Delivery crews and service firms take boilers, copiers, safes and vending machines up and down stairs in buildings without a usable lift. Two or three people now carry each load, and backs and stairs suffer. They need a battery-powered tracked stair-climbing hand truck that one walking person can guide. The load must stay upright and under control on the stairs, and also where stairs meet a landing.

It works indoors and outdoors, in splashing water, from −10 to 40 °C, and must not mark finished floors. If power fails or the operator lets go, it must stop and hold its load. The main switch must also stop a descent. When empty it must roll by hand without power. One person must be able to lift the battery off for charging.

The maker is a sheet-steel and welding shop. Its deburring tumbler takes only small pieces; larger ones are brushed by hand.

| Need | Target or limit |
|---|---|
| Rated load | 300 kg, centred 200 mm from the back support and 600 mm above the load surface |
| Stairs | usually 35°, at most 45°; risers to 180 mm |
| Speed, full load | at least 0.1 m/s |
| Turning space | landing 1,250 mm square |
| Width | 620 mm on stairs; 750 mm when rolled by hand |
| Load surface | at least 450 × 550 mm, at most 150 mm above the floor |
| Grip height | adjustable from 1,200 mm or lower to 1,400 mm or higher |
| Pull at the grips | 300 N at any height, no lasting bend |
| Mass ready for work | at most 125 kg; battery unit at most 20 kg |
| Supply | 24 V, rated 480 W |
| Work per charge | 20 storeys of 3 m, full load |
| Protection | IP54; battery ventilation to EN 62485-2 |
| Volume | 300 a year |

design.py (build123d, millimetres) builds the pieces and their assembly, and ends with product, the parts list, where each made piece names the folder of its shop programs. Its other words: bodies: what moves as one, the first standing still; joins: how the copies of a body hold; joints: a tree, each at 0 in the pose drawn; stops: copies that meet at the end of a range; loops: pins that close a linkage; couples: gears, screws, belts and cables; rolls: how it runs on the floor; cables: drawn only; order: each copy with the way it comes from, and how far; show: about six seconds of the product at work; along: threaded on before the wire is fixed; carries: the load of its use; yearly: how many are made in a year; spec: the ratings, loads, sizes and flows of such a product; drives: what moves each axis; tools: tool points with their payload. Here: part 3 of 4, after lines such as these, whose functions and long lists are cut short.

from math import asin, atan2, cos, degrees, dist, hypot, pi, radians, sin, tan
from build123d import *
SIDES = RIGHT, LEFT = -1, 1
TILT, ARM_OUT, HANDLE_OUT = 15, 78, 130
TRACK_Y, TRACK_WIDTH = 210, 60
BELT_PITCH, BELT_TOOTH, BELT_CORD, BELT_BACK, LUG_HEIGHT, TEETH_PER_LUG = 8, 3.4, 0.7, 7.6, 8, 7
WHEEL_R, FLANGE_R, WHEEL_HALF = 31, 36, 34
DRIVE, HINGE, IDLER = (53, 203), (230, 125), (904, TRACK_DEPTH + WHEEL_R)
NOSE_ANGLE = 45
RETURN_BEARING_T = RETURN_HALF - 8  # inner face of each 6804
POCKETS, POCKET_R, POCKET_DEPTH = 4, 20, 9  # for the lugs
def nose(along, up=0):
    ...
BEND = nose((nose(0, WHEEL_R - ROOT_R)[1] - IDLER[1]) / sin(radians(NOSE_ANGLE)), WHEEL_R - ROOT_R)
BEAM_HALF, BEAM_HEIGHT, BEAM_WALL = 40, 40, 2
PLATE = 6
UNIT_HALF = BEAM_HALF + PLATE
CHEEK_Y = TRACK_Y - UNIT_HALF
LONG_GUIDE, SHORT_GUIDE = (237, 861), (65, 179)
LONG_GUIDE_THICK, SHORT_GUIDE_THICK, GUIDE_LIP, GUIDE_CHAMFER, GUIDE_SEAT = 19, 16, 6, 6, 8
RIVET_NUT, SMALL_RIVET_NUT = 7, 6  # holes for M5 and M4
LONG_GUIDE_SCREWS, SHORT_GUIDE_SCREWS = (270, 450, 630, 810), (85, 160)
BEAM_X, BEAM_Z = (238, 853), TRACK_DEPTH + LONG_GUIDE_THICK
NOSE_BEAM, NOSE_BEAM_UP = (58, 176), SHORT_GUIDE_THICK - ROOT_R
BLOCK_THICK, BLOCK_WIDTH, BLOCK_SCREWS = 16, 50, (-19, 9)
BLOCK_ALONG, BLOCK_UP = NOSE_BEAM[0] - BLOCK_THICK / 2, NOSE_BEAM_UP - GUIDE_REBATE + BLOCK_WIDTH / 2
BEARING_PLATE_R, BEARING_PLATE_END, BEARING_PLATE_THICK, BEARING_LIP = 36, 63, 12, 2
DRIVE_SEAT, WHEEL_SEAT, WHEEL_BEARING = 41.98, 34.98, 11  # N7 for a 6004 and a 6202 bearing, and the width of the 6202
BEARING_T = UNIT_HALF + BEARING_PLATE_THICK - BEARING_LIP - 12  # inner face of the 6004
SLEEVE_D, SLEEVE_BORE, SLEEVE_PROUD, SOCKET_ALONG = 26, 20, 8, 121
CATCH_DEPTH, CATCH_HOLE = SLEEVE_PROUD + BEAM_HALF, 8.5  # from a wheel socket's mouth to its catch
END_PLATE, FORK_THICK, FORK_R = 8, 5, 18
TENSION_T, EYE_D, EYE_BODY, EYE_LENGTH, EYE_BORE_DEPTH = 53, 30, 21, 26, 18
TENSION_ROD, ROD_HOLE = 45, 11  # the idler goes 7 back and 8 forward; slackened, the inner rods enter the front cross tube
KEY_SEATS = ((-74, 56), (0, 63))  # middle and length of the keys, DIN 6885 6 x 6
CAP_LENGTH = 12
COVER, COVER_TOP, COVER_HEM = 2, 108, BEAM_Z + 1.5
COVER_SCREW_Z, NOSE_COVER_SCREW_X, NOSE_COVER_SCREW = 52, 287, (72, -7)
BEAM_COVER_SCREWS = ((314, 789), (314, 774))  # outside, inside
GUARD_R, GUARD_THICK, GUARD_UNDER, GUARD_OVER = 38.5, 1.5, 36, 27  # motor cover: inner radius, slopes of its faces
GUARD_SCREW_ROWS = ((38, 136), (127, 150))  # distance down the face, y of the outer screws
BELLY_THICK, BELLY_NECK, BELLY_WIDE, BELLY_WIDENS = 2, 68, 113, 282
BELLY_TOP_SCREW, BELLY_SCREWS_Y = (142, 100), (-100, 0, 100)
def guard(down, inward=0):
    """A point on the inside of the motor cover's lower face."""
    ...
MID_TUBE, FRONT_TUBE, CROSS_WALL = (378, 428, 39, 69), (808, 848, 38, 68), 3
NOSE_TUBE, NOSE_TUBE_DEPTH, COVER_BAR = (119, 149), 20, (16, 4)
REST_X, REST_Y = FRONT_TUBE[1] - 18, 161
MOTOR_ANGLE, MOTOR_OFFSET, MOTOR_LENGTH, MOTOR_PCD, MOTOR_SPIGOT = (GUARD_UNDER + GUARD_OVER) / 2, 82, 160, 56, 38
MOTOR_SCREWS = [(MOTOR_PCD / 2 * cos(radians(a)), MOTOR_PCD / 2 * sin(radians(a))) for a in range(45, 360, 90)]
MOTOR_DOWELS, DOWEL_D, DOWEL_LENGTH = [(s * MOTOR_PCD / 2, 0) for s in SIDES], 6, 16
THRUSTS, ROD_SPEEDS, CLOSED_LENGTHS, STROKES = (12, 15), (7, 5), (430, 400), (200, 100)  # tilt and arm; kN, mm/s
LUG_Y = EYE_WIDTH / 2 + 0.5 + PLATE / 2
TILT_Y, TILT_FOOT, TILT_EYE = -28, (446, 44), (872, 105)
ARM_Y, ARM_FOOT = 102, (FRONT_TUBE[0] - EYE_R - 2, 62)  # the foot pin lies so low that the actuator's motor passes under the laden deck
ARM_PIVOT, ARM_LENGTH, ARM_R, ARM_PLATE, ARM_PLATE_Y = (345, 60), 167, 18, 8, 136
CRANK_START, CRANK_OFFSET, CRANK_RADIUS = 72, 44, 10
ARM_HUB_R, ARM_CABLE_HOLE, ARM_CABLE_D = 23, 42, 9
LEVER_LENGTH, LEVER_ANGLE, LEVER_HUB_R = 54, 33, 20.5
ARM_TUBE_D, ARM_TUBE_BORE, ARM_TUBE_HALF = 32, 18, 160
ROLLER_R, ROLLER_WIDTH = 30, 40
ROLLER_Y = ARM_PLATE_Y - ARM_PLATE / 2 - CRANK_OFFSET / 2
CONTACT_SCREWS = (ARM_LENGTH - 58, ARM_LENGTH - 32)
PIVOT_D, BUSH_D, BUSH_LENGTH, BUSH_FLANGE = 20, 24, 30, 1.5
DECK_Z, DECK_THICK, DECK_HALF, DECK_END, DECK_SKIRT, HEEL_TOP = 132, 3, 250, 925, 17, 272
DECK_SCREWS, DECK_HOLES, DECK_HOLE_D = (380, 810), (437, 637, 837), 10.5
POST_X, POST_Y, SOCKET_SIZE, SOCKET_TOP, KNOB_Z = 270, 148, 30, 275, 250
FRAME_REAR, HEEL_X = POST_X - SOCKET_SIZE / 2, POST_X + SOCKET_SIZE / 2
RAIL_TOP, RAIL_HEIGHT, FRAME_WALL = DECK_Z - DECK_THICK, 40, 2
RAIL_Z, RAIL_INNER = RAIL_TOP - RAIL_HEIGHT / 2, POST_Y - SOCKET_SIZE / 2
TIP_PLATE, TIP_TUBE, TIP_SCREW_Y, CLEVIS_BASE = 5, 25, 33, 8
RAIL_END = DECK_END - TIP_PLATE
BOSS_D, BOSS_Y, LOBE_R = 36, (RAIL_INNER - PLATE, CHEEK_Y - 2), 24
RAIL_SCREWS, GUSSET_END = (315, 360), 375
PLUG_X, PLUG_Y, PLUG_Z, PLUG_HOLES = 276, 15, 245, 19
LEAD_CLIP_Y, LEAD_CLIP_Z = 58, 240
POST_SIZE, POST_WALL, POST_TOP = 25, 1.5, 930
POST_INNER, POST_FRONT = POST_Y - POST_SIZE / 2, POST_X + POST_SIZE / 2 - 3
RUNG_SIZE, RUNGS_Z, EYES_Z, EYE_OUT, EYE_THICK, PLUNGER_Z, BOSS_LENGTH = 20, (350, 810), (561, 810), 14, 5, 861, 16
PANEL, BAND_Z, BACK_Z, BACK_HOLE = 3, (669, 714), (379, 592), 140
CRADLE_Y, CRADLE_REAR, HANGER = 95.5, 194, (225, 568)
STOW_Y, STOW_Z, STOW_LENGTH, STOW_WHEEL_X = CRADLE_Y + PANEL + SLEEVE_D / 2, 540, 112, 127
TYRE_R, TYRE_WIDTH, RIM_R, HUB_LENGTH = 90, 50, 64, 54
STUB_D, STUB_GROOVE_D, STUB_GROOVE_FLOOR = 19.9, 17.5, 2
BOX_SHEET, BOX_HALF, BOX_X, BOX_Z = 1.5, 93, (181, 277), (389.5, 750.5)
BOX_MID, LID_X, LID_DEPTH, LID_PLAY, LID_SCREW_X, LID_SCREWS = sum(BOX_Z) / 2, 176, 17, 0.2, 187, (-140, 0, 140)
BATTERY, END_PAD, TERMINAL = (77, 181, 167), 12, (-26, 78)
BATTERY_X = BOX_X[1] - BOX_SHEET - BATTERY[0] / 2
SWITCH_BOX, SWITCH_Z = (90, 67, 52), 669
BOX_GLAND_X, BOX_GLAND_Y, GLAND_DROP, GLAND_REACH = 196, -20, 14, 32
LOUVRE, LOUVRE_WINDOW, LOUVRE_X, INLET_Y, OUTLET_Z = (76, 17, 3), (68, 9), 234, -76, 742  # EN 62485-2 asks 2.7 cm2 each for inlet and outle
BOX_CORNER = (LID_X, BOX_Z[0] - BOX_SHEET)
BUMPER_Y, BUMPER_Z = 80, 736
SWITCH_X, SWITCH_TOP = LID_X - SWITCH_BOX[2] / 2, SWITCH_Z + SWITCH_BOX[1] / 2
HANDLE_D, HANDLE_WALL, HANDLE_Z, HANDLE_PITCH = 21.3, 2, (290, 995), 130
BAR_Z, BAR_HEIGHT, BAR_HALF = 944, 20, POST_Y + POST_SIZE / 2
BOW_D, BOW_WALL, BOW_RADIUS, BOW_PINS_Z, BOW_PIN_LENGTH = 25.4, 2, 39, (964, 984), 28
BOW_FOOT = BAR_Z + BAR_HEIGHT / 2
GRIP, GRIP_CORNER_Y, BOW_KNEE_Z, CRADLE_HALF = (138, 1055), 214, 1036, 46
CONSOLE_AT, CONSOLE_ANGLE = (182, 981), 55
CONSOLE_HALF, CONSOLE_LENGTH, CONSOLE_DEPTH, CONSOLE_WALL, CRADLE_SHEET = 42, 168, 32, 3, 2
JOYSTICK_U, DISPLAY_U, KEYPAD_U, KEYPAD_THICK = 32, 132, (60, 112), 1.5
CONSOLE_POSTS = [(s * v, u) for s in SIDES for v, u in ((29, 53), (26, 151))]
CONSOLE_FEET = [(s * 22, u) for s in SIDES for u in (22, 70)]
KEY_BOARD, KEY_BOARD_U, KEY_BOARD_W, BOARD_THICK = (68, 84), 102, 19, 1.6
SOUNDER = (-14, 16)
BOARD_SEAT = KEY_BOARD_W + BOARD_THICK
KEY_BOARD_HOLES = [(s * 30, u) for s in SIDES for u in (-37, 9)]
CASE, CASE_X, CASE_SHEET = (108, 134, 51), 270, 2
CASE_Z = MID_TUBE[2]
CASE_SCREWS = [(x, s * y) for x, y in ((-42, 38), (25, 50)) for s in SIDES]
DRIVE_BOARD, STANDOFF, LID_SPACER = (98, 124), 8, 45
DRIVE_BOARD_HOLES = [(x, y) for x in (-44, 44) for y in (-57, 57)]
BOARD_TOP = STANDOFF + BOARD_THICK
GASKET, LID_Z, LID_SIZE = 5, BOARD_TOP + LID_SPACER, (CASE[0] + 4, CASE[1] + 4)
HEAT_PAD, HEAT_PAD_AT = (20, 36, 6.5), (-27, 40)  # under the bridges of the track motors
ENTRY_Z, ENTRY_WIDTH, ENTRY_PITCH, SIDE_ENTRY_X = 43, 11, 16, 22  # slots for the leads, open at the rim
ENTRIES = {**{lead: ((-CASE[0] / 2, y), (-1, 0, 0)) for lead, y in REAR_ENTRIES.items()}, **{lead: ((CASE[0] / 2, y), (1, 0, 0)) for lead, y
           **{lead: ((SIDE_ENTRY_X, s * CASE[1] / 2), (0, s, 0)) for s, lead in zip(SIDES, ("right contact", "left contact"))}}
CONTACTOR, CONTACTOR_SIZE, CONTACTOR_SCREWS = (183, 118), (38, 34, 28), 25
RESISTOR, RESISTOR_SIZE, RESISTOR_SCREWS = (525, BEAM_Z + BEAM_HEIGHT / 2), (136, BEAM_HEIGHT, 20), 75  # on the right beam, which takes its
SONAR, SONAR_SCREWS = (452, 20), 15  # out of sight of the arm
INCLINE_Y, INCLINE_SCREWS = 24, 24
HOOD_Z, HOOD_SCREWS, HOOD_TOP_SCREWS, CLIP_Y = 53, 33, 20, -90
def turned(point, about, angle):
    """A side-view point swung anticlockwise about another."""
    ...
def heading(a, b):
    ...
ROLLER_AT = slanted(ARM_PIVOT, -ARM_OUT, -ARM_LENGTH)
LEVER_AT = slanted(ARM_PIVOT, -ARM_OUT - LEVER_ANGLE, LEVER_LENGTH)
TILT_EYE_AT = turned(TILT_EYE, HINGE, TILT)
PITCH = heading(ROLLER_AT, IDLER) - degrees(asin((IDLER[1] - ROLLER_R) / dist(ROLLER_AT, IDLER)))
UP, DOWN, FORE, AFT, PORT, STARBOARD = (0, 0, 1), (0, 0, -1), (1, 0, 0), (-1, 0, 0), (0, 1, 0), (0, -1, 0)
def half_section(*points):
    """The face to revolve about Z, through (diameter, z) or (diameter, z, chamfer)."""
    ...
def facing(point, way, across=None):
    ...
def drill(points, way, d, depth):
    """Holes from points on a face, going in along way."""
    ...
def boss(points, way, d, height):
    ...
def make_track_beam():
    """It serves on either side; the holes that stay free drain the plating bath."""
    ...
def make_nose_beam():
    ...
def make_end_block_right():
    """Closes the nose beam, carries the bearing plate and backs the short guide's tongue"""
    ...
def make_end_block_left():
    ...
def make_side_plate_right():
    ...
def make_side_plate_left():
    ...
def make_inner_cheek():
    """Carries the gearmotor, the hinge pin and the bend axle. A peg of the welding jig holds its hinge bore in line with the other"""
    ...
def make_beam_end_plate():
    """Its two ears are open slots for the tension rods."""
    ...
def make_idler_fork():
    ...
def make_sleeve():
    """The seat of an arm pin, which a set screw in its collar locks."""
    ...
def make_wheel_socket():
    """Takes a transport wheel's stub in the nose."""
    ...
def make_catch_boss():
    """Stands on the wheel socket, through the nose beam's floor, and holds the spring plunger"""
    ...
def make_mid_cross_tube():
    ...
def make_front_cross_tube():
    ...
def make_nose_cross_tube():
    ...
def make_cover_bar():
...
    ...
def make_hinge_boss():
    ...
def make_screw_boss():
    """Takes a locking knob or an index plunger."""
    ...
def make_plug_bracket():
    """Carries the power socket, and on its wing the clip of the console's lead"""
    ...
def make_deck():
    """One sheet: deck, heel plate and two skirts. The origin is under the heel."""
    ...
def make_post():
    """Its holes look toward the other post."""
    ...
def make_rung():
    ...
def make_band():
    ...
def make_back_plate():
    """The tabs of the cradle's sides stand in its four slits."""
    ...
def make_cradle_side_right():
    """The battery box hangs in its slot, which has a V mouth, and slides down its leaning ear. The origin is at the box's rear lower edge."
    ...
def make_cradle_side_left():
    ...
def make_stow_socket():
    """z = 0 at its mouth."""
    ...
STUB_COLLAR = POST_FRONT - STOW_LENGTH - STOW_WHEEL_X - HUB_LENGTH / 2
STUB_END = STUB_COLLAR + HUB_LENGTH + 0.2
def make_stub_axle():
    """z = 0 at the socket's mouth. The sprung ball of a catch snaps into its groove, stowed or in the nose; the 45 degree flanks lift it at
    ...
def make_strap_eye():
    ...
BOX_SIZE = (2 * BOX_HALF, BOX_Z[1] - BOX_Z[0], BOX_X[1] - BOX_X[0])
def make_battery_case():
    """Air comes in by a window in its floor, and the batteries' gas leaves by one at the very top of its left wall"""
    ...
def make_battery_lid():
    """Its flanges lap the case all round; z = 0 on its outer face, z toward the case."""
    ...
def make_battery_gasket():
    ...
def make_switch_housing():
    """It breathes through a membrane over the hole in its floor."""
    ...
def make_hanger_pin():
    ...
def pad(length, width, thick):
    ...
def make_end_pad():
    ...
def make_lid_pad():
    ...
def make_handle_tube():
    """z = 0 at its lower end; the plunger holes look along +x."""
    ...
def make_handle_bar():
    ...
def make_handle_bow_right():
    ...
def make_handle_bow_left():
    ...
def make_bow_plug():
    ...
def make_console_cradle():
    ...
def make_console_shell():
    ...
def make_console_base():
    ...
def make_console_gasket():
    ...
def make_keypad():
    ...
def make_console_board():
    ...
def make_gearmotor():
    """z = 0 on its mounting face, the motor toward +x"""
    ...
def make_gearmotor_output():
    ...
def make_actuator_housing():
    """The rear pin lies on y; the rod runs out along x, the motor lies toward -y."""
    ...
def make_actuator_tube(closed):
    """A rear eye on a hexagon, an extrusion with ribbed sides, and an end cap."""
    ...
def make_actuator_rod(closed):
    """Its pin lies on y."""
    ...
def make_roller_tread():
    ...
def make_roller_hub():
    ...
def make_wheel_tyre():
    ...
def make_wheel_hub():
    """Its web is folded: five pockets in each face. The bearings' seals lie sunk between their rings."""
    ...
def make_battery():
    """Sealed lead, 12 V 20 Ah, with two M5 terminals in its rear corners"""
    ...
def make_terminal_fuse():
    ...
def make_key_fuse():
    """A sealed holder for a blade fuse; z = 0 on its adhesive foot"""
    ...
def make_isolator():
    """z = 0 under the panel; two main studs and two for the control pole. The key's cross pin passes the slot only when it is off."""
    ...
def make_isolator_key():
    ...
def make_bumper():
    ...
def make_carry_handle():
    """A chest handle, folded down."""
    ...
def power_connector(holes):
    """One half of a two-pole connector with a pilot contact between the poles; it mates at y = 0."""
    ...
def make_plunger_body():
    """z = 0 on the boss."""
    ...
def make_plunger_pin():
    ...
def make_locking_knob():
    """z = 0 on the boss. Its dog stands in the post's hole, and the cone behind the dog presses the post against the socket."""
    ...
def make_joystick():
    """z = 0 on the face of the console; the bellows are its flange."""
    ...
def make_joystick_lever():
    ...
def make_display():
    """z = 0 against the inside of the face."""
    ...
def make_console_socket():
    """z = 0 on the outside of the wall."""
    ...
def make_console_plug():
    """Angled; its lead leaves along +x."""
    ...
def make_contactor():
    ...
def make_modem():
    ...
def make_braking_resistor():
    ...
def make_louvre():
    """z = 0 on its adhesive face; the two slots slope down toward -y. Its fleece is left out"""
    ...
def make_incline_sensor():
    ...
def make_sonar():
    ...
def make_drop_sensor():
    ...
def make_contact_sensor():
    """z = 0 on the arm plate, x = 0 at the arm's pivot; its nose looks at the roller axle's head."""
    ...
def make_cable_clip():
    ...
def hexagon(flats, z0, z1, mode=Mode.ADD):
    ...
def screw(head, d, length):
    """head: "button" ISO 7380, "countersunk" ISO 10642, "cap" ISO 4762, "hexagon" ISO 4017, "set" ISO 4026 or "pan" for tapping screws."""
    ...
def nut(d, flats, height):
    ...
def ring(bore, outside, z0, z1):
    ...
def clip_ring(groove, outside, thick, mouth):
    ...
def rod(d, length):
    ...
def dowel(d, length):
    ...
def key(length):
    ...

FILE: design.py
def make_ball_catch():
    """z = 0 at the tip of its ball."""
    with BuildPart() as catch:
        revolve(half_section((0, 0), (1.2, 0), (2.5, 0.9), (4, 0.9), (4, 9), (0, 9)))
    return catch.part


def make_gland():
    """An elbow; z = 0 on the outside of the wall, and the leads leave along +x."""
    with BuildPart() as gland:
        boss([(0, 0, -8)], UP, 16, 8 + GLAND_DROP)
        hexagon(19, 0, 3.5)
        with Locations((0, 0, GLAND_DROP)):
            Sphere(9)
        boss([(0, 0, GLAND_DROP)], FORE, 16, GLAND_REACH)
        boss([(GLAND_REACH - 16, 0, GLAND_DROP)], FORE, 19, 12)
        drill([(0, 0, -8)], UP, 11, 8 + GLAND_DROP)
        drill([(0, 0, GLAND_DROP)], FORE, 11, GLAND_REACH)
        with Locations((0, 0, GLAND_DROP)):
            Sphere(7, mode=Mode.SUBTRACT)
    return gland.part


def make_grommet():
    """z = 0 on the outside of the wall. It is slit to go round its lead, and its flat top lies level with the rim."""
    top = CASE[2] - ENTRY_Z
    neck, flange = (entry_slot(width, top) for width in (ENTRY_WIDTH, ENTRY_WIDTH + 4))
    with BuildPart() as grommet:
        extrude(neck, -CASE_SHEET)
        extrude(flange, 2)
        extrude(Pos(0, 0, -CASE_SHEET) * flange, -2)
        drill([(0, 0, 2)], DOWN, 8, CASE_SHEET + 4)
    return grommet.part


def make_lid_spacer():
    """z = 0 on the board."""
    with BuildPart() as spacer:
        hexagon(5.5, 0, LID_SPACER)
        boss([(0, 0, 0)], DOWN, 3, 6)
        drill([(0, 0, LID_SPACER)], DOWN, 3, 9)
    return spacer.part


def make_wheel_catch():
    """z = 0 at the tip of its ball"""
    with BuildPart() as catch:
        with Locations((0, 0, 2.25)):
            Sphere(2.25)
        revolve(half_section((0, 1.5), (8, 1.5, 0.8), (8, 17.5, 0.5), (0, 17.5)))
        hexagon(4, 14.5, 17.5, Mode.SUBTRACT)
    return catch.part


def make_arm_grommet():
    """z = 0 on the arm plate."""
    with BuildPart() as sleeve:
        revolve(half_section((6, -2 * ARM_PLATE - 1), (11, -2 * ARM_PLATE - 1), (11, -2 * ARM_PLATE), (ARM_CABLE_D, -2 * ARM_PLATE), (ARM_CABLE_D, 0), (13, 0), (13, 1.5, 0.6), (6, 1.5, 0.6)))
    return sleeve.part


def rivet_nut(d, outside):
    """As set, flush with the wall; z = 0 on the outside. Its bulge is left out"""
    with BuildPart() as part:
        revolve(half_section((d, 0), (outside, 0), (outside, 11, 0.5), (d, 11)))
    return part.part


def make_clinch_nut():
    with BuildPart() as part:
        revolve(half_section((4, -0.9), (5.4, -0.9), (5.4, 0), (7.9, 0), (7.9, 2), (4, 2)))
    return part.part


# ---------------------------------------------------------------- where the links stand

def at(point, y=0, fall=0):
    """A frame at a side-view point, its x axis falling by so many degrees."""
    return Pos(point[0], y, point[1]) * Rot(0, fall, 0)


def flat(point, y=0, fall=0):
    """The place of a piece that is drawn in side view."""
    return at(point, y, fall) * Rot(90, 0, 0)


def out(side, point, y, fall=0):
    """The place of a round piece at y from the middle, its z axis pointing outward."""
    return at(point, side * y, fall) * Rot(-90 * side, 0, 0)


FLOOR = Rot(0, 0, 90)
CHASSIS = FLOOR * Pos(0, 0, ROLLER_R - turned(ROLLER_AT, (0, 0), -PITCH)[1]) * Rot(0, PITCH, 0)
NOSE = CHASSIS * at(DRIVE, 0, NOSE_ANGLE)
GUARD = CHASSIS * at(guard(0), 0, GUARD_UNDER)
CONTROLLER = CHASSIS * Pos(CASE_X, 0, CASE_Z)
HOOD = CHASSIS * Pos(FRONT_TUBE[1], 0, HOOD_Z)
ARM = CHASSIS * at(ARM_PIVOT, 0, -ARM_OUT)
PLATFORM = CHASSIS * at(HINGE, 0, -TILT) * Pos(-HINGE[0], 0, -HINGE[1])
HANDLE = PLATFORM * Pos(0, 0, HANDLE_OUT)
CONSOLE = HANDLE * at(CONSOLE_AT, 0, -CONSOLE_ANGLE) * Rot(0, 0, -90)
TILT_ACTUATOR = CHASSIS * at(TILT_FOOT, TILT_Y, -heading(TILT_FOOT, TILT_EYE_AT))
ARM_ACTUATOR = CHASSIS * at(ARM_FOOT, ARM_Y, -heading(ARM_FOOT, LEVER_AT))
ACTUATORS = [(TILT_ACTUATOR, dist(TILT_FOOT, TILT_EYE_AT)), (ARM_ACTUATOR, dist(ARM_FOOT, LEVER_AT))]
ISOLATOR = PLATFORM * Pos(SWITCH_X, 0, SWITCH_TOP - BOX_SHEET)
JOYSTICK = CONSOLE * Pos(0, JOYSTICK_U, CONSOLE_DEPTH)
CONSOLE_INLET = CONSOLE * facing((0, 0.1, CONSOLE_DEPTH / 2), STARBOARD, DOWN)
FLIP = Rot(180, 0, 0)


def unit(side, point, t=0, fall=0):
    """out() for a track unit, t from the middle of the track."""
    return CHASSIS * out(side, point, TRACK_Y + t, fall)


def drive(side, t=0):
    return unit(side, DRIVE, t, -PULLEY_PHASE)


def rearward(x, y, z):
    """On the platform: z to the rear, y up."""
    return PLATFORM * facing((x, y, z), AFT, STARBOARD)


def inward(side, z, y):
    """On a post: z toward the other post."""
    return PLATFORM * out(side, (POST_X, z), y) * FLIP


MOTORS = [unit(s, DRIVE, -UNIT_HALF, MOTOR_ANGLE) for s in SIDES]
TRACK_WHEELS = [unit(s, centre) for centre in (BEND, IDLER) for s in SIDES]
WHEEL_ENDS = [wheel * end for wheel in TRACK_WHEELS for end in (Location(), FLIP)]
RETURN_ROLLERS = [unit(s, HINGE, 0, 180 / POCKETS - POCKET_PHASE) for s in SIDES]
RETURN_ENDS = [roller * end for roller in RETURN_ROLLERS for end in (Location(), FLIP)]
IDLER_ENDS = [unit(s, IDLER) * end for s in SIDES for end in (Location(), FLIP)]
TENSION_RODS = [end * facing((BEAM_X[1] + END_PLATE - IDLER[0], 0, TENSION_T), FORE, PORT) for end in IDLER_ENDS]
WHEEL_SOCKETS = [unit(s, nose(SOCKET_ALONG), BEAM_HALF, NOSE_ANGLE + 90) for s in SIDES]
WHEEL_CATCHES = [socket * facing((0, 0, SLEEVE_PROUD - CATCH_DEPTH), FORE) for socket in WHEEL_SOCKETS]
ARM_SLEEVES = [unit(s, ARM_PIVOT, -BEAM_HALF, -90) * FLIP for s in SIDES]
CLEVISES = [place * Pos(x, 0, 0) * Rot(90, 0, 0) for place, length in ACTUATORS for x in (0, length)]
CLEVISES[2] *= Rot(0, 0, 90)  # beside the front cross tube, the clip goes on from above
ROLLERS = [ARM * out(s, (-ARM_LENGTH, 0), ROLLER_Y) for s in SIDES]
STOWS = [rearward(POST_FRONT - STOW_LENGTH, s * STOW_Y, STOW_Z) * Rot(0, 0, -90) for s in SIDES]
CATCHES = [stow * Rot(0, 0, a) * facing((9.2, 0, -CATCH_DEPTH), FORE) for stow in STOWS for a in (0, 180)]
STOWED_WHEELS = [stow * Pos(0, 0, STUB_COLLAR + HUB_LENGTH / 2 + 0.1) for stow in STOWS]
PLUNGERS = [inward(s, PLUNGER_Z, POST_INNER - BOSS_LENGTH) for s in SIDES]
BATTERIES = [PLATFORM * Pos(BATTERY_X, 0, BOX_Z[0] + BOX_SHEET + END_PAD + k * BATTERY[2]) for k in range(2)]
TERMINALS = [battery * Pos(TERMINAL[0], s * TERMINAL[1], BATTERY[2] - 15) for battery in BATTERIES for s in SIDES]
BOX, LID = rearward(BOX_X[1], 0, BOX_MID), rearward(LID_X, 0, BOX_MID) * Rot(0, 180, 0)
SWITCH_HOUSING = rearward(LID_X - SWITCH_BOX[2], 0, SWITCH_Z) * Rot(0, 180, 0)
BOX_GLAND = PLATFORM * facing((BOX_GLAND_X, BOX_GLAND_Y, BOX_Z[0]), DOWN, FORE)
LOUVRES = [PLATFORM * Pos(LOUVRE_X, INLET_Y, BOX_Z[0] + BOX_SHEET), PLATFORM * facing((LOUVRE_X, BOX_HALF, OUTLET_Z), PORT, AFT)]
HOUSING_VENT = PLATFORM * Pos(SWITCH_X, 0, SWITCH_TOP - SWITCH_BOX[1] + BOX_SHEET)
KEY_FUSE = PLATFORM * facing((LID_X + BOX_SHEET, 55, 733), FORE, UP)
GROMMETS = [CONTROLLER * facing((*point, ENTRY_Z), way, UP) for point, way in ENTRIES.values()]

DOWELS = [motor * Pos(*p, PLATE) for motor in MOTORS for p in MOTOR_DOWELS]
POWER_PLUG = rearward(PLUG_X, PLUG_Y, PLUG_Z + 20)
CONTACTOR_AT, MODEM_AT = (unit(s, CONTACTOR, -UNIT_HALF, 90) * FLIP for s in SIDES)
RESISTOR_AT = unit(RIGHT, RESISTOR, -BEAM_HALF) * FLIP
INCLINE_AT = PLATFORM * facing((HEEL_X, INCLINE_Y, RAIL_TOP - SOCKET_SIZE / 2), FORE, PORT)
SONAR_AT = CHASSIS * Pos(*SONAR, CASE_Z)
CLIP_AT = CHASSIS * Pos(sum(FRONT_TUBE[:2]) / 2, CLIP_Y, FRONT_TUBE[3])
LEAD_CLIP = rearward(PLUG_X, LEAD_CLIP_Y, LEAD_CLIP_Z)
CONTACTS = [ARM * out(s, (0, 0), ARM_PLATE_Y + ARM_PLATE / 2) for s in SIDES]
GUIDE_SEATS = [CHASSIS * Pos(x, s * TRACK_Y, BEAM_Z) for s in SIDES for x in LONG_GUIDE_SCREWS] + [NOSE * Pos(a, s * TRACK_Y, NOSE_BEAM_UP) for s in SIDES for a in SHORT_GUIDE_SCREWS]
COVER_T = BEAM_HALF + COVER


def corners(frame, size):
    """The places of a folded box's four corner seals."""
    return [frame * Rot(0, 0, 90 * k) * Pos(size[k % 2] / 2, size[1 - k % 2] / 2, 0) for k in range(4)]


# Screws: name, kind, diameter, length and the places of their heads. Machine screws, tension rods and catches are set with threadlocker.
SCREWS = {
    "Motor screw": ("cap", 6, 16, [motor * Pos(*p, PLATE) for motor in MOTORS for p in MOTOR_SCREWS]),
    "Cap screw": ("countersunk", 8, 25, [drive(s, BEARING_T + 12 + CAP_LENGTH) for s in SIDES]),
    "Bearing plate screw": ("countersunk", 8, 25, [unit(s, nose(BLOCK_ALONG, up), UNIT_HALF + BEARING_PLATE_THICK) for s in SIDES for up in BLOCK_SCREWS]),
    "Side plate screw": ("countersunk", 8, 20, [unit(s, centre, UNIT_HALF) for centre in (BEND, HINGE) for s in SIDES]),
    "Cheek screw": ("hexagon", 8, 20, [unit(s, BEND, -UNIT_HALF) * FLIP for s in SIDES]),
    "Eye screw": ("countersunk", 8, 20, [end * Pos(0, 0, BEAM_HALF + EYE_LENGTH) for end in IDLER_ENDS]),
    "Guide screw": ("button", 5, 16, [place * Pos(0, 0, -GUIDE_SEAT) * FLIP for place in GUIDE_SEATS]),
    "Arm pin screw": ("set", 4, 5, [sleeve * facing((PIVOT_D / 2 + 4.97, 0, SLEEVE_PROUD / 2), FORE) for sleeve in ARM_SLEEVES]),
    "Beam cover screw": ("button", 4, 12, [unit(s, (x, COVER_SCREW_Z)) * end * Pos(0, 0, COVER_T) for s in SIDES for end, row in zip((Location(), FLIP), BEAM_COVER_SCREWS) for x in row]),
    "Nose cover screw": ("button", 4, 12, [place for s in SIDES for place in (unit(s, nose(*NOSE_COVER_SCREW), COVER_T), unit(s, (NOSE_COVER_SCREW_X, COVER_SCREW_Z), COVER_T),
                                                                          unit(s, (NOSE_COVER_SCREW_X, COVER_SCREW_Z), -COVER_T) * FLIP)]),
    **{name: ("button", 4, length, [GUARD * Pos(row, y, -GUARD_THICK) * FLIP for y in (-outer, 0, outer)])
       for name, length, (row, outer) in zip(("Cover bar screw", "Motor cover screw"), (6, 12), GUARD_SCREW_ROWS)},
    "Lead clip screw": ("button", 4, 8, [LEAD_CLIP * Pos(0, 0, 1.5)]),
    "Belly top screw": ("button", 4, 12, [GUARD * Pos(BELLY_TOP_SCREW[0], s * BELLY_TOP_SCREW[1], -BELLY_THICK) * FLIP for s in SIDES]),
    "Belly screw": ("button", 5, 12, [CHASSIS * Pos(sum(MID_TUBE[:2]) / 2, y, CASE_Z - BELLY_THICK) * FLIP for y in BELLY_SCREWS_Y]),
    "Case screw": ("button", 4, 8, [CONTROLLER * Pos(*p, -BELLY_THICK) * FLIP for p in CASE_SCREWS]),
    "Sonar screw": ("button", 4, 8, [SONAR_AT * Pos(s * SONAR_SCREWS, 0, -BELLY_THICK) * FLIP for s in SIDES]),
    "Case lid screw": ("button", 3, 8, [CONTROLLER * Pos(*p, LID_Z + CASE_SHEET) for p in DRIVE_BOARD_HOLES]),
    "Cheek unit screw": ("button", 4, 8, [place * Pos(s * CONTACTOR_SCREWS, 0, 3) for place in (CONTACTOR_AT, MODEM_AT) for s in SIDES]),
    "Resistor screw": ("button", 4, 12, [RESISTOR_AT * Pos(s * RESISTOR_SCREWS, 0, 3) for s in SIDES]),
    "Hood screw": ("button", 4, 12, [HOOD * facing((4, s * HOOD_SCREWS, 0), FORE) for s in SIDES]),
    "Drop sensor screw": ("countersunk", 3, 10, [HOOD * Pos(20, s * HOOD_TOP_SCREWS, 9) for s in SIDES]),
    "Clip screw": ("button", 4, 12, [CLIP_AT * Pos(0, 0, 1.5)]),
    "Contact screw": ("cap", 3, 16, [contact * Pos(-x, 0, 10) for contact in CONTACTS for x in CONTACT_SCREWS]),
    "Clevis screw": ("countersunk", 6, 40, [PLATFORM * Pos(0, 0, RAIL_Z) * facing(p, FORE) for p in tip_screws(DECK_END)]),
    "Rail screw": ("countersunk", 8, 35, [PLATFORM * out(s, (x, RAIL_Z), POST_Y + SOCKET_SIZE / 2) for s in SIDES for x in RAIL_SCREWS]),
    "Incline screw": ("button", 4, 12, [INCLINE_AT * Pos(s * INCLINE_SCREWS, 0, 3) for s in SIDES]),
    "Deck screw": ("countersunk", 4, 12, [PLATFORM * Pos(x, s * POST_Y, DECK_Z) for x in DECK_SCREWS for s in SIDES]),
    "Connector screw": ("cap", 3, 20, [POWER_PLUG * Pos(s * PLUG_HOLES / 2, -20, 16) for s in SIDES]),
    "Terminal screw": ("button", 5, 8, TERMINALS[:3]),
    "Fuse screw": ("button", 5, 16, [TERMINALS[3] * Pos(0, 0, 10)]),
    "Battery lid screw": ("pan", 3.5, 6.5, [PLATFORM * out(s, (LID_SCREW_X, BOX_MID + up), BOX_HALF + LID_PLAY + BOX_SHEET) for s in SIDES for up in LID_SCREWS]),
    "Wheel screw": ("button", 8, 12, [stow * Pos(0, 0, STUB_END + 2) for stow in STOWS]),
    "Cradle bolt": ("hexagon", 8, 16, [HANDLE * out(s, GRIP, CRADLE_HALF - CRADLE_SHEET) * FLIP for s in SIDES]),
    "Key board screw": ("pan", 2.9, 9.5, [CONSOLE * Pos(v, KEY_BOARD_U + u, KEY_BOARD_W) * FLIP for v, u in KEY_BOARD_HOLES]),
    "Console screw": ("pan", 2.9, 9.5, [CONSOLE * Pos(*p, BOARD_SEAT - 2) * FLIP for p in CONSOLE_POSTS]),
    "Console foot screw": ("pan", 3.5, 9.5, [CONSOLE * Pos(*p, -CRADLE_SHEET) * FLIP for p in CONSOLE_FEET]),
}

# Screws that go into rivet nuts: what each clamps, and the tubes that hold the nuts
IN_TUBES = {
    "Guide screw": (GUIDE_SEAT, [f"{beam} beam-{k}" for beam, places in (("Track", LONG_GUIDE_SCREWS), ("Nose", SHORT_GUIDE_SCREWS)) for k in (1, 2) for _ in places]),
    "Belly screw": (BELLY_THICK, 3 * ["Mid cross tube-1"]),
    "Beam cover screw": (COVER, 4 * ["Track beam-1"] + 4 * ["Track beam-2"]),
    "Nose cover screw": (COVER, [f"{beam} beam-{k}" for k in (1, 2) for beam in ("Nose", "Track", "Track")]),
    "Motor cover screw": (GUARD_THICK, 3 * ["Nose cross tube-1"]),
    "Belly top screw": (BELLY_THICK, 2 * ["Nose cross tube-1"]),
    "Resistor screw": (3, 2 * ["Track beam-1"]),
    "Hood screw": (4, 2 * ["Front cross tube-1"]),
    "Clip screw": (1.5, ["Front cross tube-1"]),
    "Incline screw": (3, 2 * ["Heel tube-1"]),
    "Deck screw": (DECK_THICK, 2 * ["Platform rail-1", "Platform rail-2"]),
}
RIVET_NUTS = {piece: [(tube, place * Pos(0, 0, -grip) * FLIP) for name, (grip, tubes) in IN_TUBES.items() if SCREWS[name][1] == d for tube, place in zip(tubes, SCREWS[name][3])]
              for piece, d in (("Rivet nut", 5), ("Small rivet nut", 4))}


def copies(part, places):
    return [place * part for place in places]


def screws(name):
    *size, places = SCREWS[name]
    return copies(screw(*size), places)


if __name__ == "__main__":
    middle = lambda size: (sum(size[:2]) / 2, sum(size[2:]) / 2)
    bush_places = [CHASSIS * out(s, centre, y) for centre, y in ((ARM_PIVOT, ARM_TUBE_HALF), (HINGE, BOSS_Y[1])) for s in SIDES]
    assembly = Compound(children=[
        *copies(make_track_beam(), [CHASSIS * Pos(BEAM_X[0], s * TRACK_Y, BEAM_Z) for s in SIDES]),  # Track beam
        *copies(make_nose_beam(), [NOSE * Pos(NOSE_BEAM[0], s * TRACK_Y, NOSE_BEAM_UP) for s in SIDES]),  # Nose beam
        NOSE * flat((BLOCK_ALONG, BLOCK_UP), RIGHT * TRACK_Y) * make_end_block_right(),  # End block right-1
        NOSE * flat((BLOCK_ALONG, BLOCK_UP), LEFT * TRACK_Y) * make_end_block_left(),  # End block left-1
        CHASSIS * flat(HINGE, RIGHT * (TRACK_Y + BEAM_HALF + PLATE / 2)) * make_side_plate_right(),  # Side plate right-1
        CHASSIS * flat(HINGE, LEFT * (TRACK_Y + BEAM_HALF + PLATE / 2)) * make_side_plate_left(),  # Side plate left-1
        *copies(make_inner_cheek(), [CHASSIS * flat(DRIVE, s * (CHEEK_Y + PLATE / 2)) for s in SIDES]),  # Inner cheek
        *copies(make_beam_end_plate(), [CHASSIS * facing((BEAM_X[1], s * TRACK_Y, IDLER[1]), FORE, PORT) for s in SIDES]),  # Beam end plate
        *copies(make_idler_fork(), [end * Pos(0, 0, BEAM_HALF - FORK_THICK / 2) for end in IDLER_ENDS]),  # Idler fork
        *copies(make_sleeve(), ARM_SLEEVES),  # Sleeve
        *copies(make_wheel_socket(), WHEEL_SOCKETS),  # Wheel socket
        *copies(make_catch_boss(), [place * Pos(0, 0, SLEEVE_D / 2 - 1.1) for place in WHEEL_CATCHES]),  # Catch boss
        CHASSIS * at(middle(MID_TUBE)) * make_mid_cross_tube(),  # Mid cross tube-1
        CHASSIS * at(middle(FRONT_TUBE)) * make_front_cross_tube(),  # Front cross tube-1
        GUARD * Pos(sum(NOSE_TUBE) / 2, 0, 0) * make_nose_cross_tube(),  # Nose cross tube-1
        GUARD * Pos(GUARD_SCREW_ROWS[0][0], 0, 0) * make_cover_bar(),  # Cover bar-1
        *copies(make_tilt_foot_lug(), [CHASSIS * flat(TILT_FOOT, TILT_Y + s * LUG_Y) for s in SIDES]),  # Tilt foot lug
        *copies(make_arm_foot_lug(), [CHASSIS * flat(ARM_FOOT, ARM_Y + s * LUG_Y) for s in SIDES]),  # Arm foot lug
        *copies(make_rest_bracket(), [CHASSIS * Pos(REST_X, s * REST_Y, FRONT_TUBE[3]) * Rot(0, 0, 90 - 90 * s) for s in SIDES]),  # Rest bracket

        *copies(make_gearmotor(), MOTORS),  # Gearmotor
        *copies(make_gearmotor_output(), [drive(s, -UNIT_HALF) for s in SIDES]),  # Gearmotor output
        *copies(dowel(DOWEL_D, DOWEL_LENGTH), [place * FLIP for place in DOWELS]),  # Motor dowel
        *copies(make_drive_shaft(), [drive(s) for s in SIDES]),  # Drive shaft
        *copies(key(KEY_SEATS[0][1]), [drive(s, KEY_SEATS[0][0]) for s in SIDES]),  # Motor key
        *copies(key(KEY_SEATS[1][1]), [drive(s, KEY_SEATS[1][0]) for s in SIDES]),  # Pulley key
        *copies(make_drive_pulley(), [drive(s) for s in SIDES]),  # Drive pulley
        NOSE * flat((0, 0), RIGHT * (TRACK_Y + UNIT_HALF)) * make_bearing_plate_right(),  # Bearing plate right-1
        NOSE * flat((0, 0), LEFT * (TRACK_Y + UNIT_HALF)) * make_bearing_plate_left(),  # Bearing plate left-1
        *copies(ring(27.6, 42, 0, 12), [drive(s, BEARING_T) for s in SIDES]),  # Drive bearing outer ring
        *copies(ring(20, 27, 0, 12), [drive(s, BEARING_T) for s in SIDES]),  # Drive bearing inner ring
        *copies(make_shaft_cap(), [drive(s, BEARING_T + 12) for s in SIDES]),  # Shaft cap
        *copies(make_track_wheel(), TRACK_WHEELS),  # Track wheel
        *copies(ring(22.3, 35, 0, WHEEL_BEARING), [end * Pos(0, 0, WHEEL_HALF - WHEEL_BEARING) for end in WHEEL_ENDS]),  # Wheel bearing outer ring
        *copies(ring(15, 21.7, 0, WHEEL_BEARING), [end * Pos(0, 0, WHEEL_HALF - WHEEL_BEARING) for end in WHEEL_ENDS]),  # Wheel bearing inner ring
        *copies(make_bearing_spacer(), TRACK_WHEELS),  # Bearing spacer
        *copies(make_bend_axle(), TRACK_WHEELS[:2]),  # Bend axle
        *copies(make_bend_spacer(), [end * Pos(0, 0, WHEEL_HALF) for end in WHEEL_ENDS[:4]]),  # Bend spacer
        *copies(make_idler_axle(), TRACK_WHEELS[2:]),  # Idler axle
        *copies(ring(15.1, 20.4, 0, 1), [end * Pos(0, 0, WHEEL_HALF) for end in IDLER_ENDS]),  # Idler shim
        *copies(make_tension_eye(), [end * Pos(0, 0, BEAM_HALF) for end in IDLER_ENDS]),  # Tension eye
        *copies(rod(8, TENSION_ROD), [place * Pos(0, 0, IDLER[0] - 8 - BEAM_X[1] - END_PLATE) for place in TENSION_RODS]),  # Tension rod
        *copies(nut(8, 13, 6.8), TENSION_RODS),  # Tension nut
        *copies(nut(8, 13, 4), [place * Pos(0, 0, 6.8) for place in TENSION_RODS]),  # Tension lock nut
        *copies(rivet_nut(5, RIVET_NUT), [place for _, place in RIVET_NUTS["Rivet nut"]]),  # Rivet nut
        *copies(rivet_nut(4, SMALL_RIVET_NUT), [place for _, place in RIVET_NUTS["Small rivet nut"]]),  # Small rivet nut
        *copies(make_long_guide(), [CHASSIS * Pos(LONG_GUIDE[0], s * TRACK_Y, BEAM_Z) for s in SIDES]),  # Long guide
        *copies(make_short_guide(), [NOSE * Pos(SHORT_GUIDE[0], s * TRACK_Y, NOSE_BEAM_UP) for s in SIDES]),  # Short guide
        *copies(make_track(), [CHASSIS * flat((0, 0), s * TRACK_Y) for s in SIDES]),  # Track
        *copies(make_return_roller(), RETURN_ROLLERS),  # Return roller
        *copies(ring(24.4, 32, 0, 7), [end * Pos(0, 0, RETURN_BEARING_T) for end in RETURN_ENDS]),  # Return bearing outer ring
        *copies(ring(20, 23.8, 0, 7), [end * Pos(0, 0, RETURN_BEARING_T) for end in RETURN_ENDS]),  # Return bearing inner ring
        *copies(make_hinge_pin(), [unit(s, HINGE) for s in SIDES]),  # Hinge pin

        CHASSIS * flat((0, 0), RIGHT * TRACK_Y) * make_beam_cover_right(),  # Beam cover right-1
        CHASSIS * flat((0, 0), LEFT * TRACK_Y) * make_beam_cover_left(),  # Beam cover left-1
        CHASSIS * flat((0, 0), RIGHT * TRACK_Y) * make_nose_cover_right(),  # Nose cover right-1
        CHASSIS * flat((0, 0), LEFT * TRACK_Y) * make_nose_cover_left(),  # Nose cover left-1
        CHASSIS * flat(DRIVE) * make_motor_cover(),  # Motor cover-1
        CHASSIS * flat(DRIVE) * make_belly_guard(),  # Belly guard-1

        CONTROLLER * make_controller_case(),  # Controller case-1
        CONTROLLER * Pos(0, 0, LID_Z) * make_controller_lid(),  # Controller lid-1
        CONTROLLER * Pos(0, 0, LID_Z - GASKET) * make_lid_gasket(),  # Lid gasket-1
        *copies(corner_seal(CASE_SHEET, LID_Z - GASKET), corners(CONTROLLER, CASE)),  # Corner seal
        *copies(pad(*HEAT_PAD), [CONTROLLER * Pos(HEAT_PAD_AT[0], s * HEAT_PAD_AT[1], CASE_SHEET) for s in SIDES]),  # Heat pad
        CONTROLLER * Pos(0, 0, STANDOFF) * make_drive_board(),  # Drive board-1
        *copies(ring(3, 4.2, 0, STANDOFF), [CONTROLLER * Pos(*p, 0) for p in DRIVE_BOARD_HOLES]),  # Standoff
        *copies(make_lid_spacer(), [CONTROLLER * Pos(*p, BOARD_TOP) for p in DRIVE_BOARD_HOLES]),  # Lid spacer
        *copies(make_clinch_nut(), [CONTROLLER * Pos(*p, CASE_SHEET) for p in CASE_SCREWS]),  # Clinch nut
        *copies(make_grommet(), GROMMETS),  # Grommet
        CONTACTOR_AT * make_contactor(),  # Contactor-1
        MODEM_AT * make_modem(),  # Modem-1
        RESISTOR_AT * make_braking_resistor(),  # Braking resistor-1
        SONAR_AT * make_sonar(),  # Ultrasonic sensor-1
        HOOD * make_sensor_hood(),  # Sensor hood-1
        HOOD * Pos(17, 0, 5) * make_drop_sensor(),  # Drop sensor-1
        *copies(make_cable_clip(), [CLIP_AT, LEAD_CLIP]),  # Cable clip

        TILT_ACTUATOR * make_actuator_housing(),  # Tilt actuator housing-1
        TILT_ACTUATOR * make_actuator_tube(CLOSED_LENGTHS[0]),  # Tilt actuator tube-1
        TILT_ACTUATOR * Pos(ACTUATORS[0][1], 0, 0) * make_actuator_rod(CLOSED_LENGTHS[0]),  # Tilt actuator rod-1
        ARM_ACTUATOR * make_actuator_housing(),  # Arm actuator housing-1
        ARM_ACTUATOR * make_actuator_tube(CLOSED_LENGTHS[1]),  # Arm actuator tube-1
        ARM_ACTUATOR * Pos(ACTUATORS[1][1], 0, 0) * make_actuator_rod(CLOSED_LENGTHS[1]),  # Arm actuator rod-1
        *copies(make_clevis_pin(), [place * Pos(0, 0, LUG_Y + PLATE / 2) for place in CLEVISES]),  # Clevis pin
        *copies(clip_ring(9, 18.5, 1.1, 7.5), [place * Pos(0, 0, LUG_Y + PLATE / 2 - CLEVIS_GRIP - 1.12) for place in CLEVISES]
                + [place * Pos(0, 0, CRANK_OFFSET / 2 + ARM_PLATE - ROLLER_GRIP - 1.12) for place in ROLLERS]),  # E-clip

        ARM * flat((0, 0)) * make_arm_tube(),  # Arm tube-1
        *copies(make_arm_plate(), [ARM * flat((0, 0), s * ARM_PLATE_Y) for s in SIDES]),  # Arm plate
        ARM * out(RIGHT, (0, 0), ARM_PLATE_Y - ARM_PLATE / 2) * make_arm_crank_right(),  # Arm crank right-1
        ARM * out(LEFT, (0, 0), ARM_PLATE_Y - ARM_PLATE / 2) * make_arm_crank_left(),  # Arm crank left-1
        *copies(make_arm_lever(), [ARM * flat((0, 0), ARM_Y + s * LUG_Y, -LEVER_ANGLE) for s in SIDES]),  # Arm lever
        *copies(make_flange_bush(), bush_places),  # Flange bush
        *copies(make_arm_pin(), [unit(s, ARM_PIVOT, BEAM_HALF - 0.5) for s in SIDES]),  # Arm pin
        *copies(make_roller_tread(), ROLLERS),  # Roller tread
        *copies(make_roller_hub(), ROLLERS),  # Roller hub
        *copies(make_roller_axle(), [place * Pos(0, 0, CRANK_OFFSET / 2 + ARM_PLATE) for place in ROLLERS]),  # Roller axle
        *copies(make_contact_sensor(), CONTACTS),  # Contact sensor
        *copies(make_arm_grommet(), [place * Pos(-ARM_CABLE_HOLE, 0, 0) for place in CONTACTS]),  # Arm grommet

        *copies(make_platform_rail(), [PLATFORM * Pos(FRAME_REAR, s * POST_Y, RAIL_Z) for s in SIDES]),  # Platform rail
        PLATFORM * Pos(POST_X, 0, RAIL_TOP - SOCKET_SIZE / 2) * make_heel_tube(),  # Heel tube-1
        PLATFORM * Pos(RAIL_END - TIP_TUBE / 2, 0, RAIL_Z) * make_tip_tube(),  # Tip tube-1
        PLATFORM * Pos(RAIL_END, 0, RAIL_Z) * make_tip_plate(),  # Tip plate-1
        rearward(RAIL_END - TIP_TUBE, TILT_Y, RAIL_Z) * make_clevis_base(),  # Clevis base-1
        *copies(make_rod_lug(), [PLATFORM * flat(TILT_EYE, TILT_Y + s * LUG_Y) for s in SIDES]),  # Rod lug
        *copies(make_socket_tube(), [PLATFORM * Pos(POST_X, s * POST_Y, RAIL_TOP) * Rot(0, 0, -90 * s) for s in SIDES]),  # Socket tube
        *copies(make_platform_gusset(), [PLATFORM * flat(HINGE, s * (RAIL_INNER - PLATE / 2)) for s in SIDES]),  # Platform gusset
        *copies(make_hinge_ear(), [PLATFORM * flat(HINGE, s * (BOSS_Y[1] - PLATE)) for s in SIDES]),  # Hinge ear
        *copies(make_hinge_boss(), bush_places[2:]),  # Hinge boss
        *copies(make_screw_boss(), [inward(s, z, y) for z, y in ((KNOB_Z, RAIL_INNER), (PLUNGER_Z, POST_INNER)) for s in SIDES]),  # Screw boss
        rearward(PLUG_X + PANEL, PLUG_Y, RAIL_TOP) * make_plug_bracket(),  # Plug bracket-1
        PLATFORM * Pos(HEEL_X, 0, RAIL_TOP) * make_deck(),  # Deck-1
        INCLINE_AT * make_incline_sensor(),  # Incline sensor-1
        POWER_PLUG * power_connector(holes=True),  # Power socket-1
        POWER_PLUG * Rot(0, 0, 180) * power_connector(holes=False),  # Power plug-1
        *copies(make_locking_knob(), [inward(s, KNOB_Z, RAIL_INNER - BOSS_LENGTH) for s in SIDES]),  # Locking knob

        *copies(make_post(), [PLATFORM * Pos(POST_X, s * POST_Y, RAIL_TOP) * Rot(0, 0, -90 * s) for s in SIDES]),  # Post
        *copies(make_rung(), [PLATFORM * Pos(POST_X, 0, z) for z in RUNGS_Z]),  # Rung
        rearward(POST_FRONT + PANEL, 0, sum(BAND_Z) / 2) * make_band(),  # Band-1
        rearward(POST_FRONT + PANEL, 0, sum(BACK_Z) / 2) * make_back_plate(),  # Back plate-1
        PLATFORM * flat(BOX_CORNER, RIGHT * (CRADLE_Y + PANEL)) * make_cradle_side_right(),  # Cradle side right-1
        PLATFORM * flat(BOX_CORNER, LEFT * (CRADLE_Y + PANEL)) * make_cradle_side_left(),  # Cradle side left-1
        *copies(make_stow_socket(), STOWS),  # Stow socket
        *copies(make_strap_eye(), [PLATFORM * Pos(POST_X, s * (POST_Y + POST_SIZE / 2), z) * Rot(0, 0, 90 * s) for z in EYES_Z for s in SIDES]),  # Strap eye
        *copies(make_plunger_body(), PLUNGERS),  # Plunger body
        *copies(make_plunger_pin(), PLUNGERS),  # Plunger pin
        *copies(make_stub_axle(), STOWS),  # Stub axle
        *copies(make_wheel_hub(), STOWED_WHEELS),  # Wheel hub
        *copies(make_wheel_tyre(), STOWED_WHEELS),  # Wheel tyre
        *copies(ring(8.4, 24, 0, 2), [stow * Pos(0, 0, STUB_END) for stow in STOWS]),  # Wheel washer
        *copies(make_ball_catch(), CATCHES),  # Ball catch
        *copies(make_wheel_catch(), [place * Pos(0, 0, STUB_GROOVE_D / 2 + 0.05) for place in WHEEL_CATCHES]),  # Wheel catch

        BOX * make_battery_case(),  # Battery case-1
        LID * make_battery_lid(),  # Battery lid-1
        LID * Pos(0, 0, BOX_SHEET) * make_battery_gasket(),  # Battery gasket-1
        SWITCH_HOUSING * make_switch_housing(),  # Switch housing-1
        *copies(corner_seal(BOX_SHEET, BOX_X[1] - LID_X - BOX_SHEET - GASKET), corners(BOX, BOX_SIZE)),  # Box seal
        *copies(corner_seal(BOX_SHEET, SWITCH_BOX[2]), corners(SWITCH_HOUSING, SWITCH_BOX)),  # Housing seal
        *copies(make_louvre(), LOUVRES),  # Louvre

        BOX_GLAND * make_gland(),  # Gland-1
        BOX_GLAND * Pos(0, 0, -BOX_SHEET - 4) * nut(16, 19, 4),  # Gland nut-1
        *copies(make_hanger_pin(), [PLATFORM * out(s, HANGER, BOX_HALF) for s in SIDES]),  # Hanger pin
        PLATFORM * Pos(238, 0, BOX_Z[1]) * make_carry_handle(),  # Carry handle-1
        *copies(make_bumper(), [PLATFORM * facing((BOX_X[1], s * BUMPER_Y, BUMPER_Z), FORE) for s in SIDES]),  # Bumper
        *copies(make_battery(), BATTERIES),  # Battery
        *copies(make_end_pad(), [BATTERIES[0] * Pos(3, 0, -END_PAD), BATTERIES[1] * Pos(3, 0, BATTERY[2])]),  # End pad
        *copies(make_lid_pad(), [rearward(LID_X + BOX_SHEET + 22, s * 51, BOX_MID - 8 + v * BATTERY[2] / 2) for v in SIDES for s in SIDES]),  # Lid pad
        TERMINALS[3] * make_terminal_fuse(),  # Main fuse-1
        KEY_FUSE * make_key_fuse(),  # Key fuse-1
        ISOLATOR * make_isolator(),  # Isolator-1
        ISOLATOR * Rot(0, 0, 90) * make_isolator_key(),  # Isolator key-1
        ISOLATOR * Pos(0, 0, BOX_SHEET) * nut(20, 24, 4),  # Isolator nut-1

        *copies(make_handle_tube(), [HANDLE * Pos(POST_X, s * POST_Y, HANDLE_Z[0]) * Rot(0, 0, -90 * s) for s in SIDES]),  # Handle tube
        HANDLE * Pos(POST_X, 0, BAR_Z) * make_handle_bar(),  # Handle bar-1
        *copies(make_strap_eye(), [HANDLE * Pos(POST_X, s * BAR_HALF, BAR_Z) * Rot(0, 0, 90 * s) for s in SIDES]),  # Handle eye
        HANDLE * Pos(POST_X, RIGHT * POST_Y, BOW_FOOT) * make_handle_bow_right(),  # Handle bow right-1
        HANDLE * Pos(POST_X, LEFT * POST_Y, BOW_FOOT) * make_handle_bow_left(),  # Handle bow left-1
        *copies(make_bow_plug(), [HANDLE * out(s, GRIP, CRADLE_HALF) * FLIP for s in SIDES]),  # Bow plug
        *copies(ring(3, 5, -BOW_PIN_LENGTH / 2, BOW_PIN_LENGTH / 2), [HANDLE * out(s, (POST_X, z), POST_Y) for z in BOW_PINS_Z for s in SIDES]),  # Spring pin
        CONSOLE * make_console_cradle(),  # Console cradle-1
        CONSOLE * make_console_shell(),  # Console shell-1
        CONSOLE * make_console_base(),  # Console base-1
        CONSOLE * Pos(0, 0, CONSOLE_WALL) * make_console_gasket(),  # Console gasket-1
        *copies(pad(20, 20, 0.3), [CONSOLE * Pos(SOUNDER[0], KEY_BOARD_U + SOUNDER[1], CONSOLE_WALL), HOUSING_VENT]),  # Vent patch
        CONSOLE * Pos(0, 0, CONSOLE_DEPTH - KEYPAD_THICK) * make_keypad(),  # Keypad-1
        CONSOLE * Pos(0, KEY_BOARD_U, KEY_BOARD_W) * make_console_board(),  # Console board-1
        CONSOLE * Pos(0, DISPLAY_U, CONSOLE_DEPTH - CONSOLE_WALL) * make_display(),  # Display-1
        JOYSTICK * make_joystick(),  # Joystick-1
        JOYSTICK * make_joystick_lever(),  # Joystick lever-1
        JOYSTICK * Pos(0, 0, -CONSOLE_WALL - 3) * nut(22, 26, 3),  # Joystick nut-1
        CONSOLE_INLET * make_console_socket(),  # Console socket-1
        CONSOLE_INLET * Pos(0, 0, -CONSOLE_WALL - 3.25) * nut(12, 15, 3),  # Socket nut-1
        CONSOLE_INLET * make_console_plug(),  # Console plug-1

        *screws("Motor screw"),  # Motor screw
        *screws("Cap screw"),  # Cap screw
        *screws("Bearing plate screw"),  # Bearing plate screw
        *screws("Side plate screw"),  # Side plate screw
        *screws("Cheek screw"),  # Cheek screw
        *screws("Eye screw"),  # Eye screw
        *screws("Guide screw"),  # Guide screw
        *screws("Arm pin screw"),  # Arm pin screw
        *screws("Beam cover screw"),  # Beam cover screw
        *screws("Nose cover screw"),  # Nose cover screw
        *screws("Cover bar screw"),  # Cover bar screw
        *screws("Lead clip screw"),  # Lead clip screw
        *screws("Motor cover screw"),  # Motor cover screw
        *screws("Belly top screw"),  # Belly top screw
        *screws("Belly screw"),  # Belly screw
        *screws("Case screw"),  # Case screw
        *screws("Sonar screw"),  # Sonar screw
        *screws("Case lid screw"),  # Case lid screw
        *screws("Cheek unit screw"),  # Cheek unit screw
        *screws("Resistor screw"),  # Resistor screw
        *screws("Hood screw"),  # Hood screw
        *screws("Drop sensor screw"),  # Drop sensor screw
        *screws("Clip screw"),  # Clip screw
        *screws("Contact screw"),  # Contact screw
        *screws("Clevis screw"),  # Clevis screw
        *screws("Rail screw"),  # Rail screw
        *screws("Incline screw"),  # Incline screw
        *screws("Deck screw"),  # Deck screw
        *screws("Connector screw"),  # Connector screw
        *screws("Terminal screw"),  # Terminal screw
        *screws("Fuse screw"),  # Fuse screw
        *screws("Battery lid screw"),  # Battery lid screw
        *screws("Wheel screw"),  # Wheel screw
        *screws("Cradle bolt"),  # Cradle bolt
        *screws("Key board screw"),  # Key board screw
        *screws("Console screw"),  # Console screw
        *screws("Console foot screw"),  # Console foot screw
    ])


# ---------------------------------------------------------------- the product

def spot(frame, point=(0, 0, 0)):
    return [round(v, 3) for v in (frame * Pos(*point)).position]


def aim(frame, way=UP):
    return [round(v, 6) for v in (frame * Pos(*way)).position - frame.position]


def named(piece, *numbers):
    """Copies by number; without numbers, the right and the left one, or all of a screw."""
    return [f"{piece}-{k}" for k in numbers or range(1, len(SCREWS[piece][3]) + 1 if piece in SCREWS else 3)]


def singles(*pieces):
    return [f"{piece}-1" for piece in pieces]


def pairs(*pieces):
    return [copy for piece in pieces for copy in named(piece)]


def fours(*pieces):
    return [copy for piece in pieces for copy in named(piece, 1, 2, 3, 4)]


def made(material, finish, *pieces):
    return {piece: {"folder": piece.lower().replace(" ", "_"), "material": material, "finish": finish} for piece in pieces}


def bought(name, finish=None, material=None, grams=None, **more):
    return {key: value for key, value in dict(bought=name, finish=finish, material=material, grams=grams, **more).items() if value}


def thread(d, pitch, start, end, male=False):
    return {"male": male, "d": d, "pitch": pitch, "from": list(start), "to": list(end)}


RED, GREEN, ZINC, BRIGHT = "#d9232a paint", "#0fa581 plastic", "zinc steel", "stainless steel"
S235, S355, C45, SHEET, INOX, ALU = "mild steel S235", "structural steel S355", "steel C45", "steel DC01", "stainless steel 304", "aluminium 6061-T6"
STANDARDS = {"button": "ISO7380 M", "countersunk": "ISO10642 M", "cap": "ISO4762 M", "hexagon": "ISO4017 M", "set": "ISO4026 M", "pan": "TAPPING "}
GEARMOTOR = "geared DC motor 24 V 400 W 45 rpm, hollow shaft 20, with spring brake for 120 Nm and two-channel Hall encoder"
ACTUATOR_NAMES = [f"linear actuator 24 V {thrust} kN {speed} mm/s stroke {stroke}, self-locking screw, settable end switches and position potentiometer" for thrust, speed, stroke in zip(THRUSTS, ROD_SPEEDS, STROKES)]
ROLLER, WHEEL = "polyurethane roller 60 x 40 with ball bearings, 250 kg", "rubber wheel 180 x 50 on an aluminium hub with ball bearings, bore 20"
PLUNGER, ISOLATOR_NAME = "index plunger M10, pin 6, with spring and pull ring", "battery isolator switch 24 V 100 A with key and a second pole of 10 A, ignition-protected to ISO 8846"
JOYSTICK_NAME = "Hall joystick 5 V, two axes, self-centring, with a separate changeover contact at centre"
HAND = {RIGHT: "right", LEFT: "left"}

PIECES = {
    **made(S355, ZINC, "Track beam", "Nose beam", "Mid cross tube", "Front cross tube", "Side plate right", "Side plate left", "Inner cheek", "Beam end plate", "Idler fork", "Tilt foot lug",
           "Arm foot lug", "Sleeve", "Wheel socket", "End block right", "End block left", "Arm tube", "Arm plate", "Arm lever", "Bearing plate right", "Bearing plate left"),
    **made(S235, ZINC, "Nose cross tube", "Cover bar", "Rest bracket", "Catch boss", "Arm crank right", "Arm crank left"),
    **made(C45, ZINC, "Drive shaft", "Bend axle", "Idler axle", "Hinge pin", "Arm pin", "Roller axle", "Stub axle"),
    **made("alloy steel 42CrMo4", ZINC, "Clevis pin"),
    **made("free-cutting steel 11SMnPb30", ZINC, "Shaft cap", "Bend spacer", "Bearing spacer", "Tension eye"),
    **made(ALU, "aluminium", "Drive pulley", "Track wheel"),
    **made("phosphor bronze", "bronze", "Flange bush"),
    **made("HDPE", GREEN, "Long guide", "Short guide"),  # UHMW polyethylene
    **made("acetal (POM)", "black plastic", "Return roller"),
    **made(SHEET, RED, "Beam cover right", "Beam cover left", "Nose cover right", "Nose cover left", "Motor cover"),
    **made(S355, RED, "Platform rail", "Heel tube", "Tip tube", "Tip plate", "Clevis base", "Rod lug", "Socket tube", "Platform gusset", "Hinge ear", "Hinge boss", "Post", "Rung"),
    **made(S235, RED, "Screw boss", "Plug bracket", "Band", "Back plate", "Cradle side right", "Cradle side left", "Stow socket", "Strap eye"),
    **made(INOX, BRIGHT, "Belly guard", "Deck", "Battery case", "Battery lid", "Switch housing", "Hanger pin", "Console cradle"),
    **made(S355, "chrome", "Handle tube", "Handle bar", "Handle eye"),
    **made(S235, "#34353a paint", "Handle bow right", "Handle bow left", "Bow plug"),
    **made("aluminium 5052-H32", "aluminium", "Controller case", "Controller lid"),
    **made("PA12", "#d9232a plastic", "Sensor hood"),
    **made("ABS", "#d9232a plastic", "Console shell", "Console base"),
    **made("rubber EPDM", "black rubber", "Keypad"),
    **made("foam", "black foam", "Lid gasket", "Battery gasket", "Console gasket", "End pad", "Lid pad"),
    **made("FR4", "green", "Drive board", "Console board"),
    **{name: bought(f"{STANDARDS[head]}{d}x{length}", ZINC) for name, (head, d, length, _) in SCREWS.items()},
    "Gearmotor": bought(GEARMOTOR, "black paint", "aluminium", 6200, threads=[thread(6, 1, (*p, 0), (*p, -14)) for p in MOTOR_SCREWS]),
    "Gearmotor output": bought(GEARMOTOR, "steel", "steel", 200),
    **{f"{link} actuator {part}": bought(name, *look) for link, name in zip(("Tilt", "Arm"), ACTUATOR_NAMES)
       for part, *look in (("housing", "#23252b paint", "aluminium", 3300), ("tube", "aluminium", "aluminium", 1200), ("rod", BRIGHT, "stainless steel", 700))},
    "Track": bought(f"endless toothed belt HTD {TRACK_TEETH * BELT_PITCH}-8M-60 with aramid cords, non-marking rubber track with cross lugs", "#555d66 rubber", "rubber", 1900),
    "Motor key": bought("parallel key DIN 6885 A 6x6x56", "steel", "steel"),
    "Motor dowel": bought(f"ISO2338 {DOWEL_D}x{DOWEL_LENGTH}"),
    "Pulley key": bought("parallel key DIN 6885 A 6x6x63", "steel", "steel"),
    "Drive bearing outer ring": bought("BEARING 6004", "blackened steel"),
    "Drive bearing inner ring": bought("BEARING 6004"),
    "Wheel bearing outer ring": bought("BEARING 6202"),
    "Wheel bearing inner ring": bought("BEARING 6202"),
    "Return bearing outer ring": bought("BEARING 6804"),
    "Return bearing inner ring": bought("BEARING 6804"),
    "Idler shim": bought("shim ring DIN 988 15x21x1", "steel", "steel"),
    "Tension rod": bought(f"ROD M8x{TENSION_ROD}", ZINC),
    "Tension nut": bought("ISO4032 M8", ZINC),
    "Tension lock nut": bought("ISO4035 M8", ZINC),
    "E-clip": bought("DIN6799 9"),
    "Standoff": bought("STANDOFF M3x8"),
    "Clinch nut": bought("CLINCH M4"),
    "Lid spacer": bought("hexagon spacer M3 x 45, male and female", "brass", "brass", 9, threads=[thread(3, 0.5, (0, 0, 0), (0, 0, -6), True), thread(3, 0.5, (0, 0, LID_SPACER), (0, 0, LID_SPACER - 9))]),
    "Gland": bought("elbow cable gland M16x1.5 with a three-hole insert", "black plastic", "PA6", 14, threads=[thread(16, 1.5, (0, 0, 0), (0, 0, -8), True)]),
    "Gland nut": bought("gland lock nut M16x1.5", "black plastic", "PA6", 2, threads=[thread(16, 1.5, (0, 0, 0), (0, 0, 4))]),
    "Grommet": bought("slit slide-in grommet 11 x 2 for one cable of 3 to 8", "black rubber", "rubber", 1),
    **{name: bought("polyurethane seam sealant", "grey rubber", "rubber", 0.3) for name in ("Corner seal", "Box seal", "Housing seal")},
    "Heat pad": bought("self-adhesive thermal gap pad 20 x 36 x 6.5, 3 W/mK", "grey rubber", "silicone", 14),
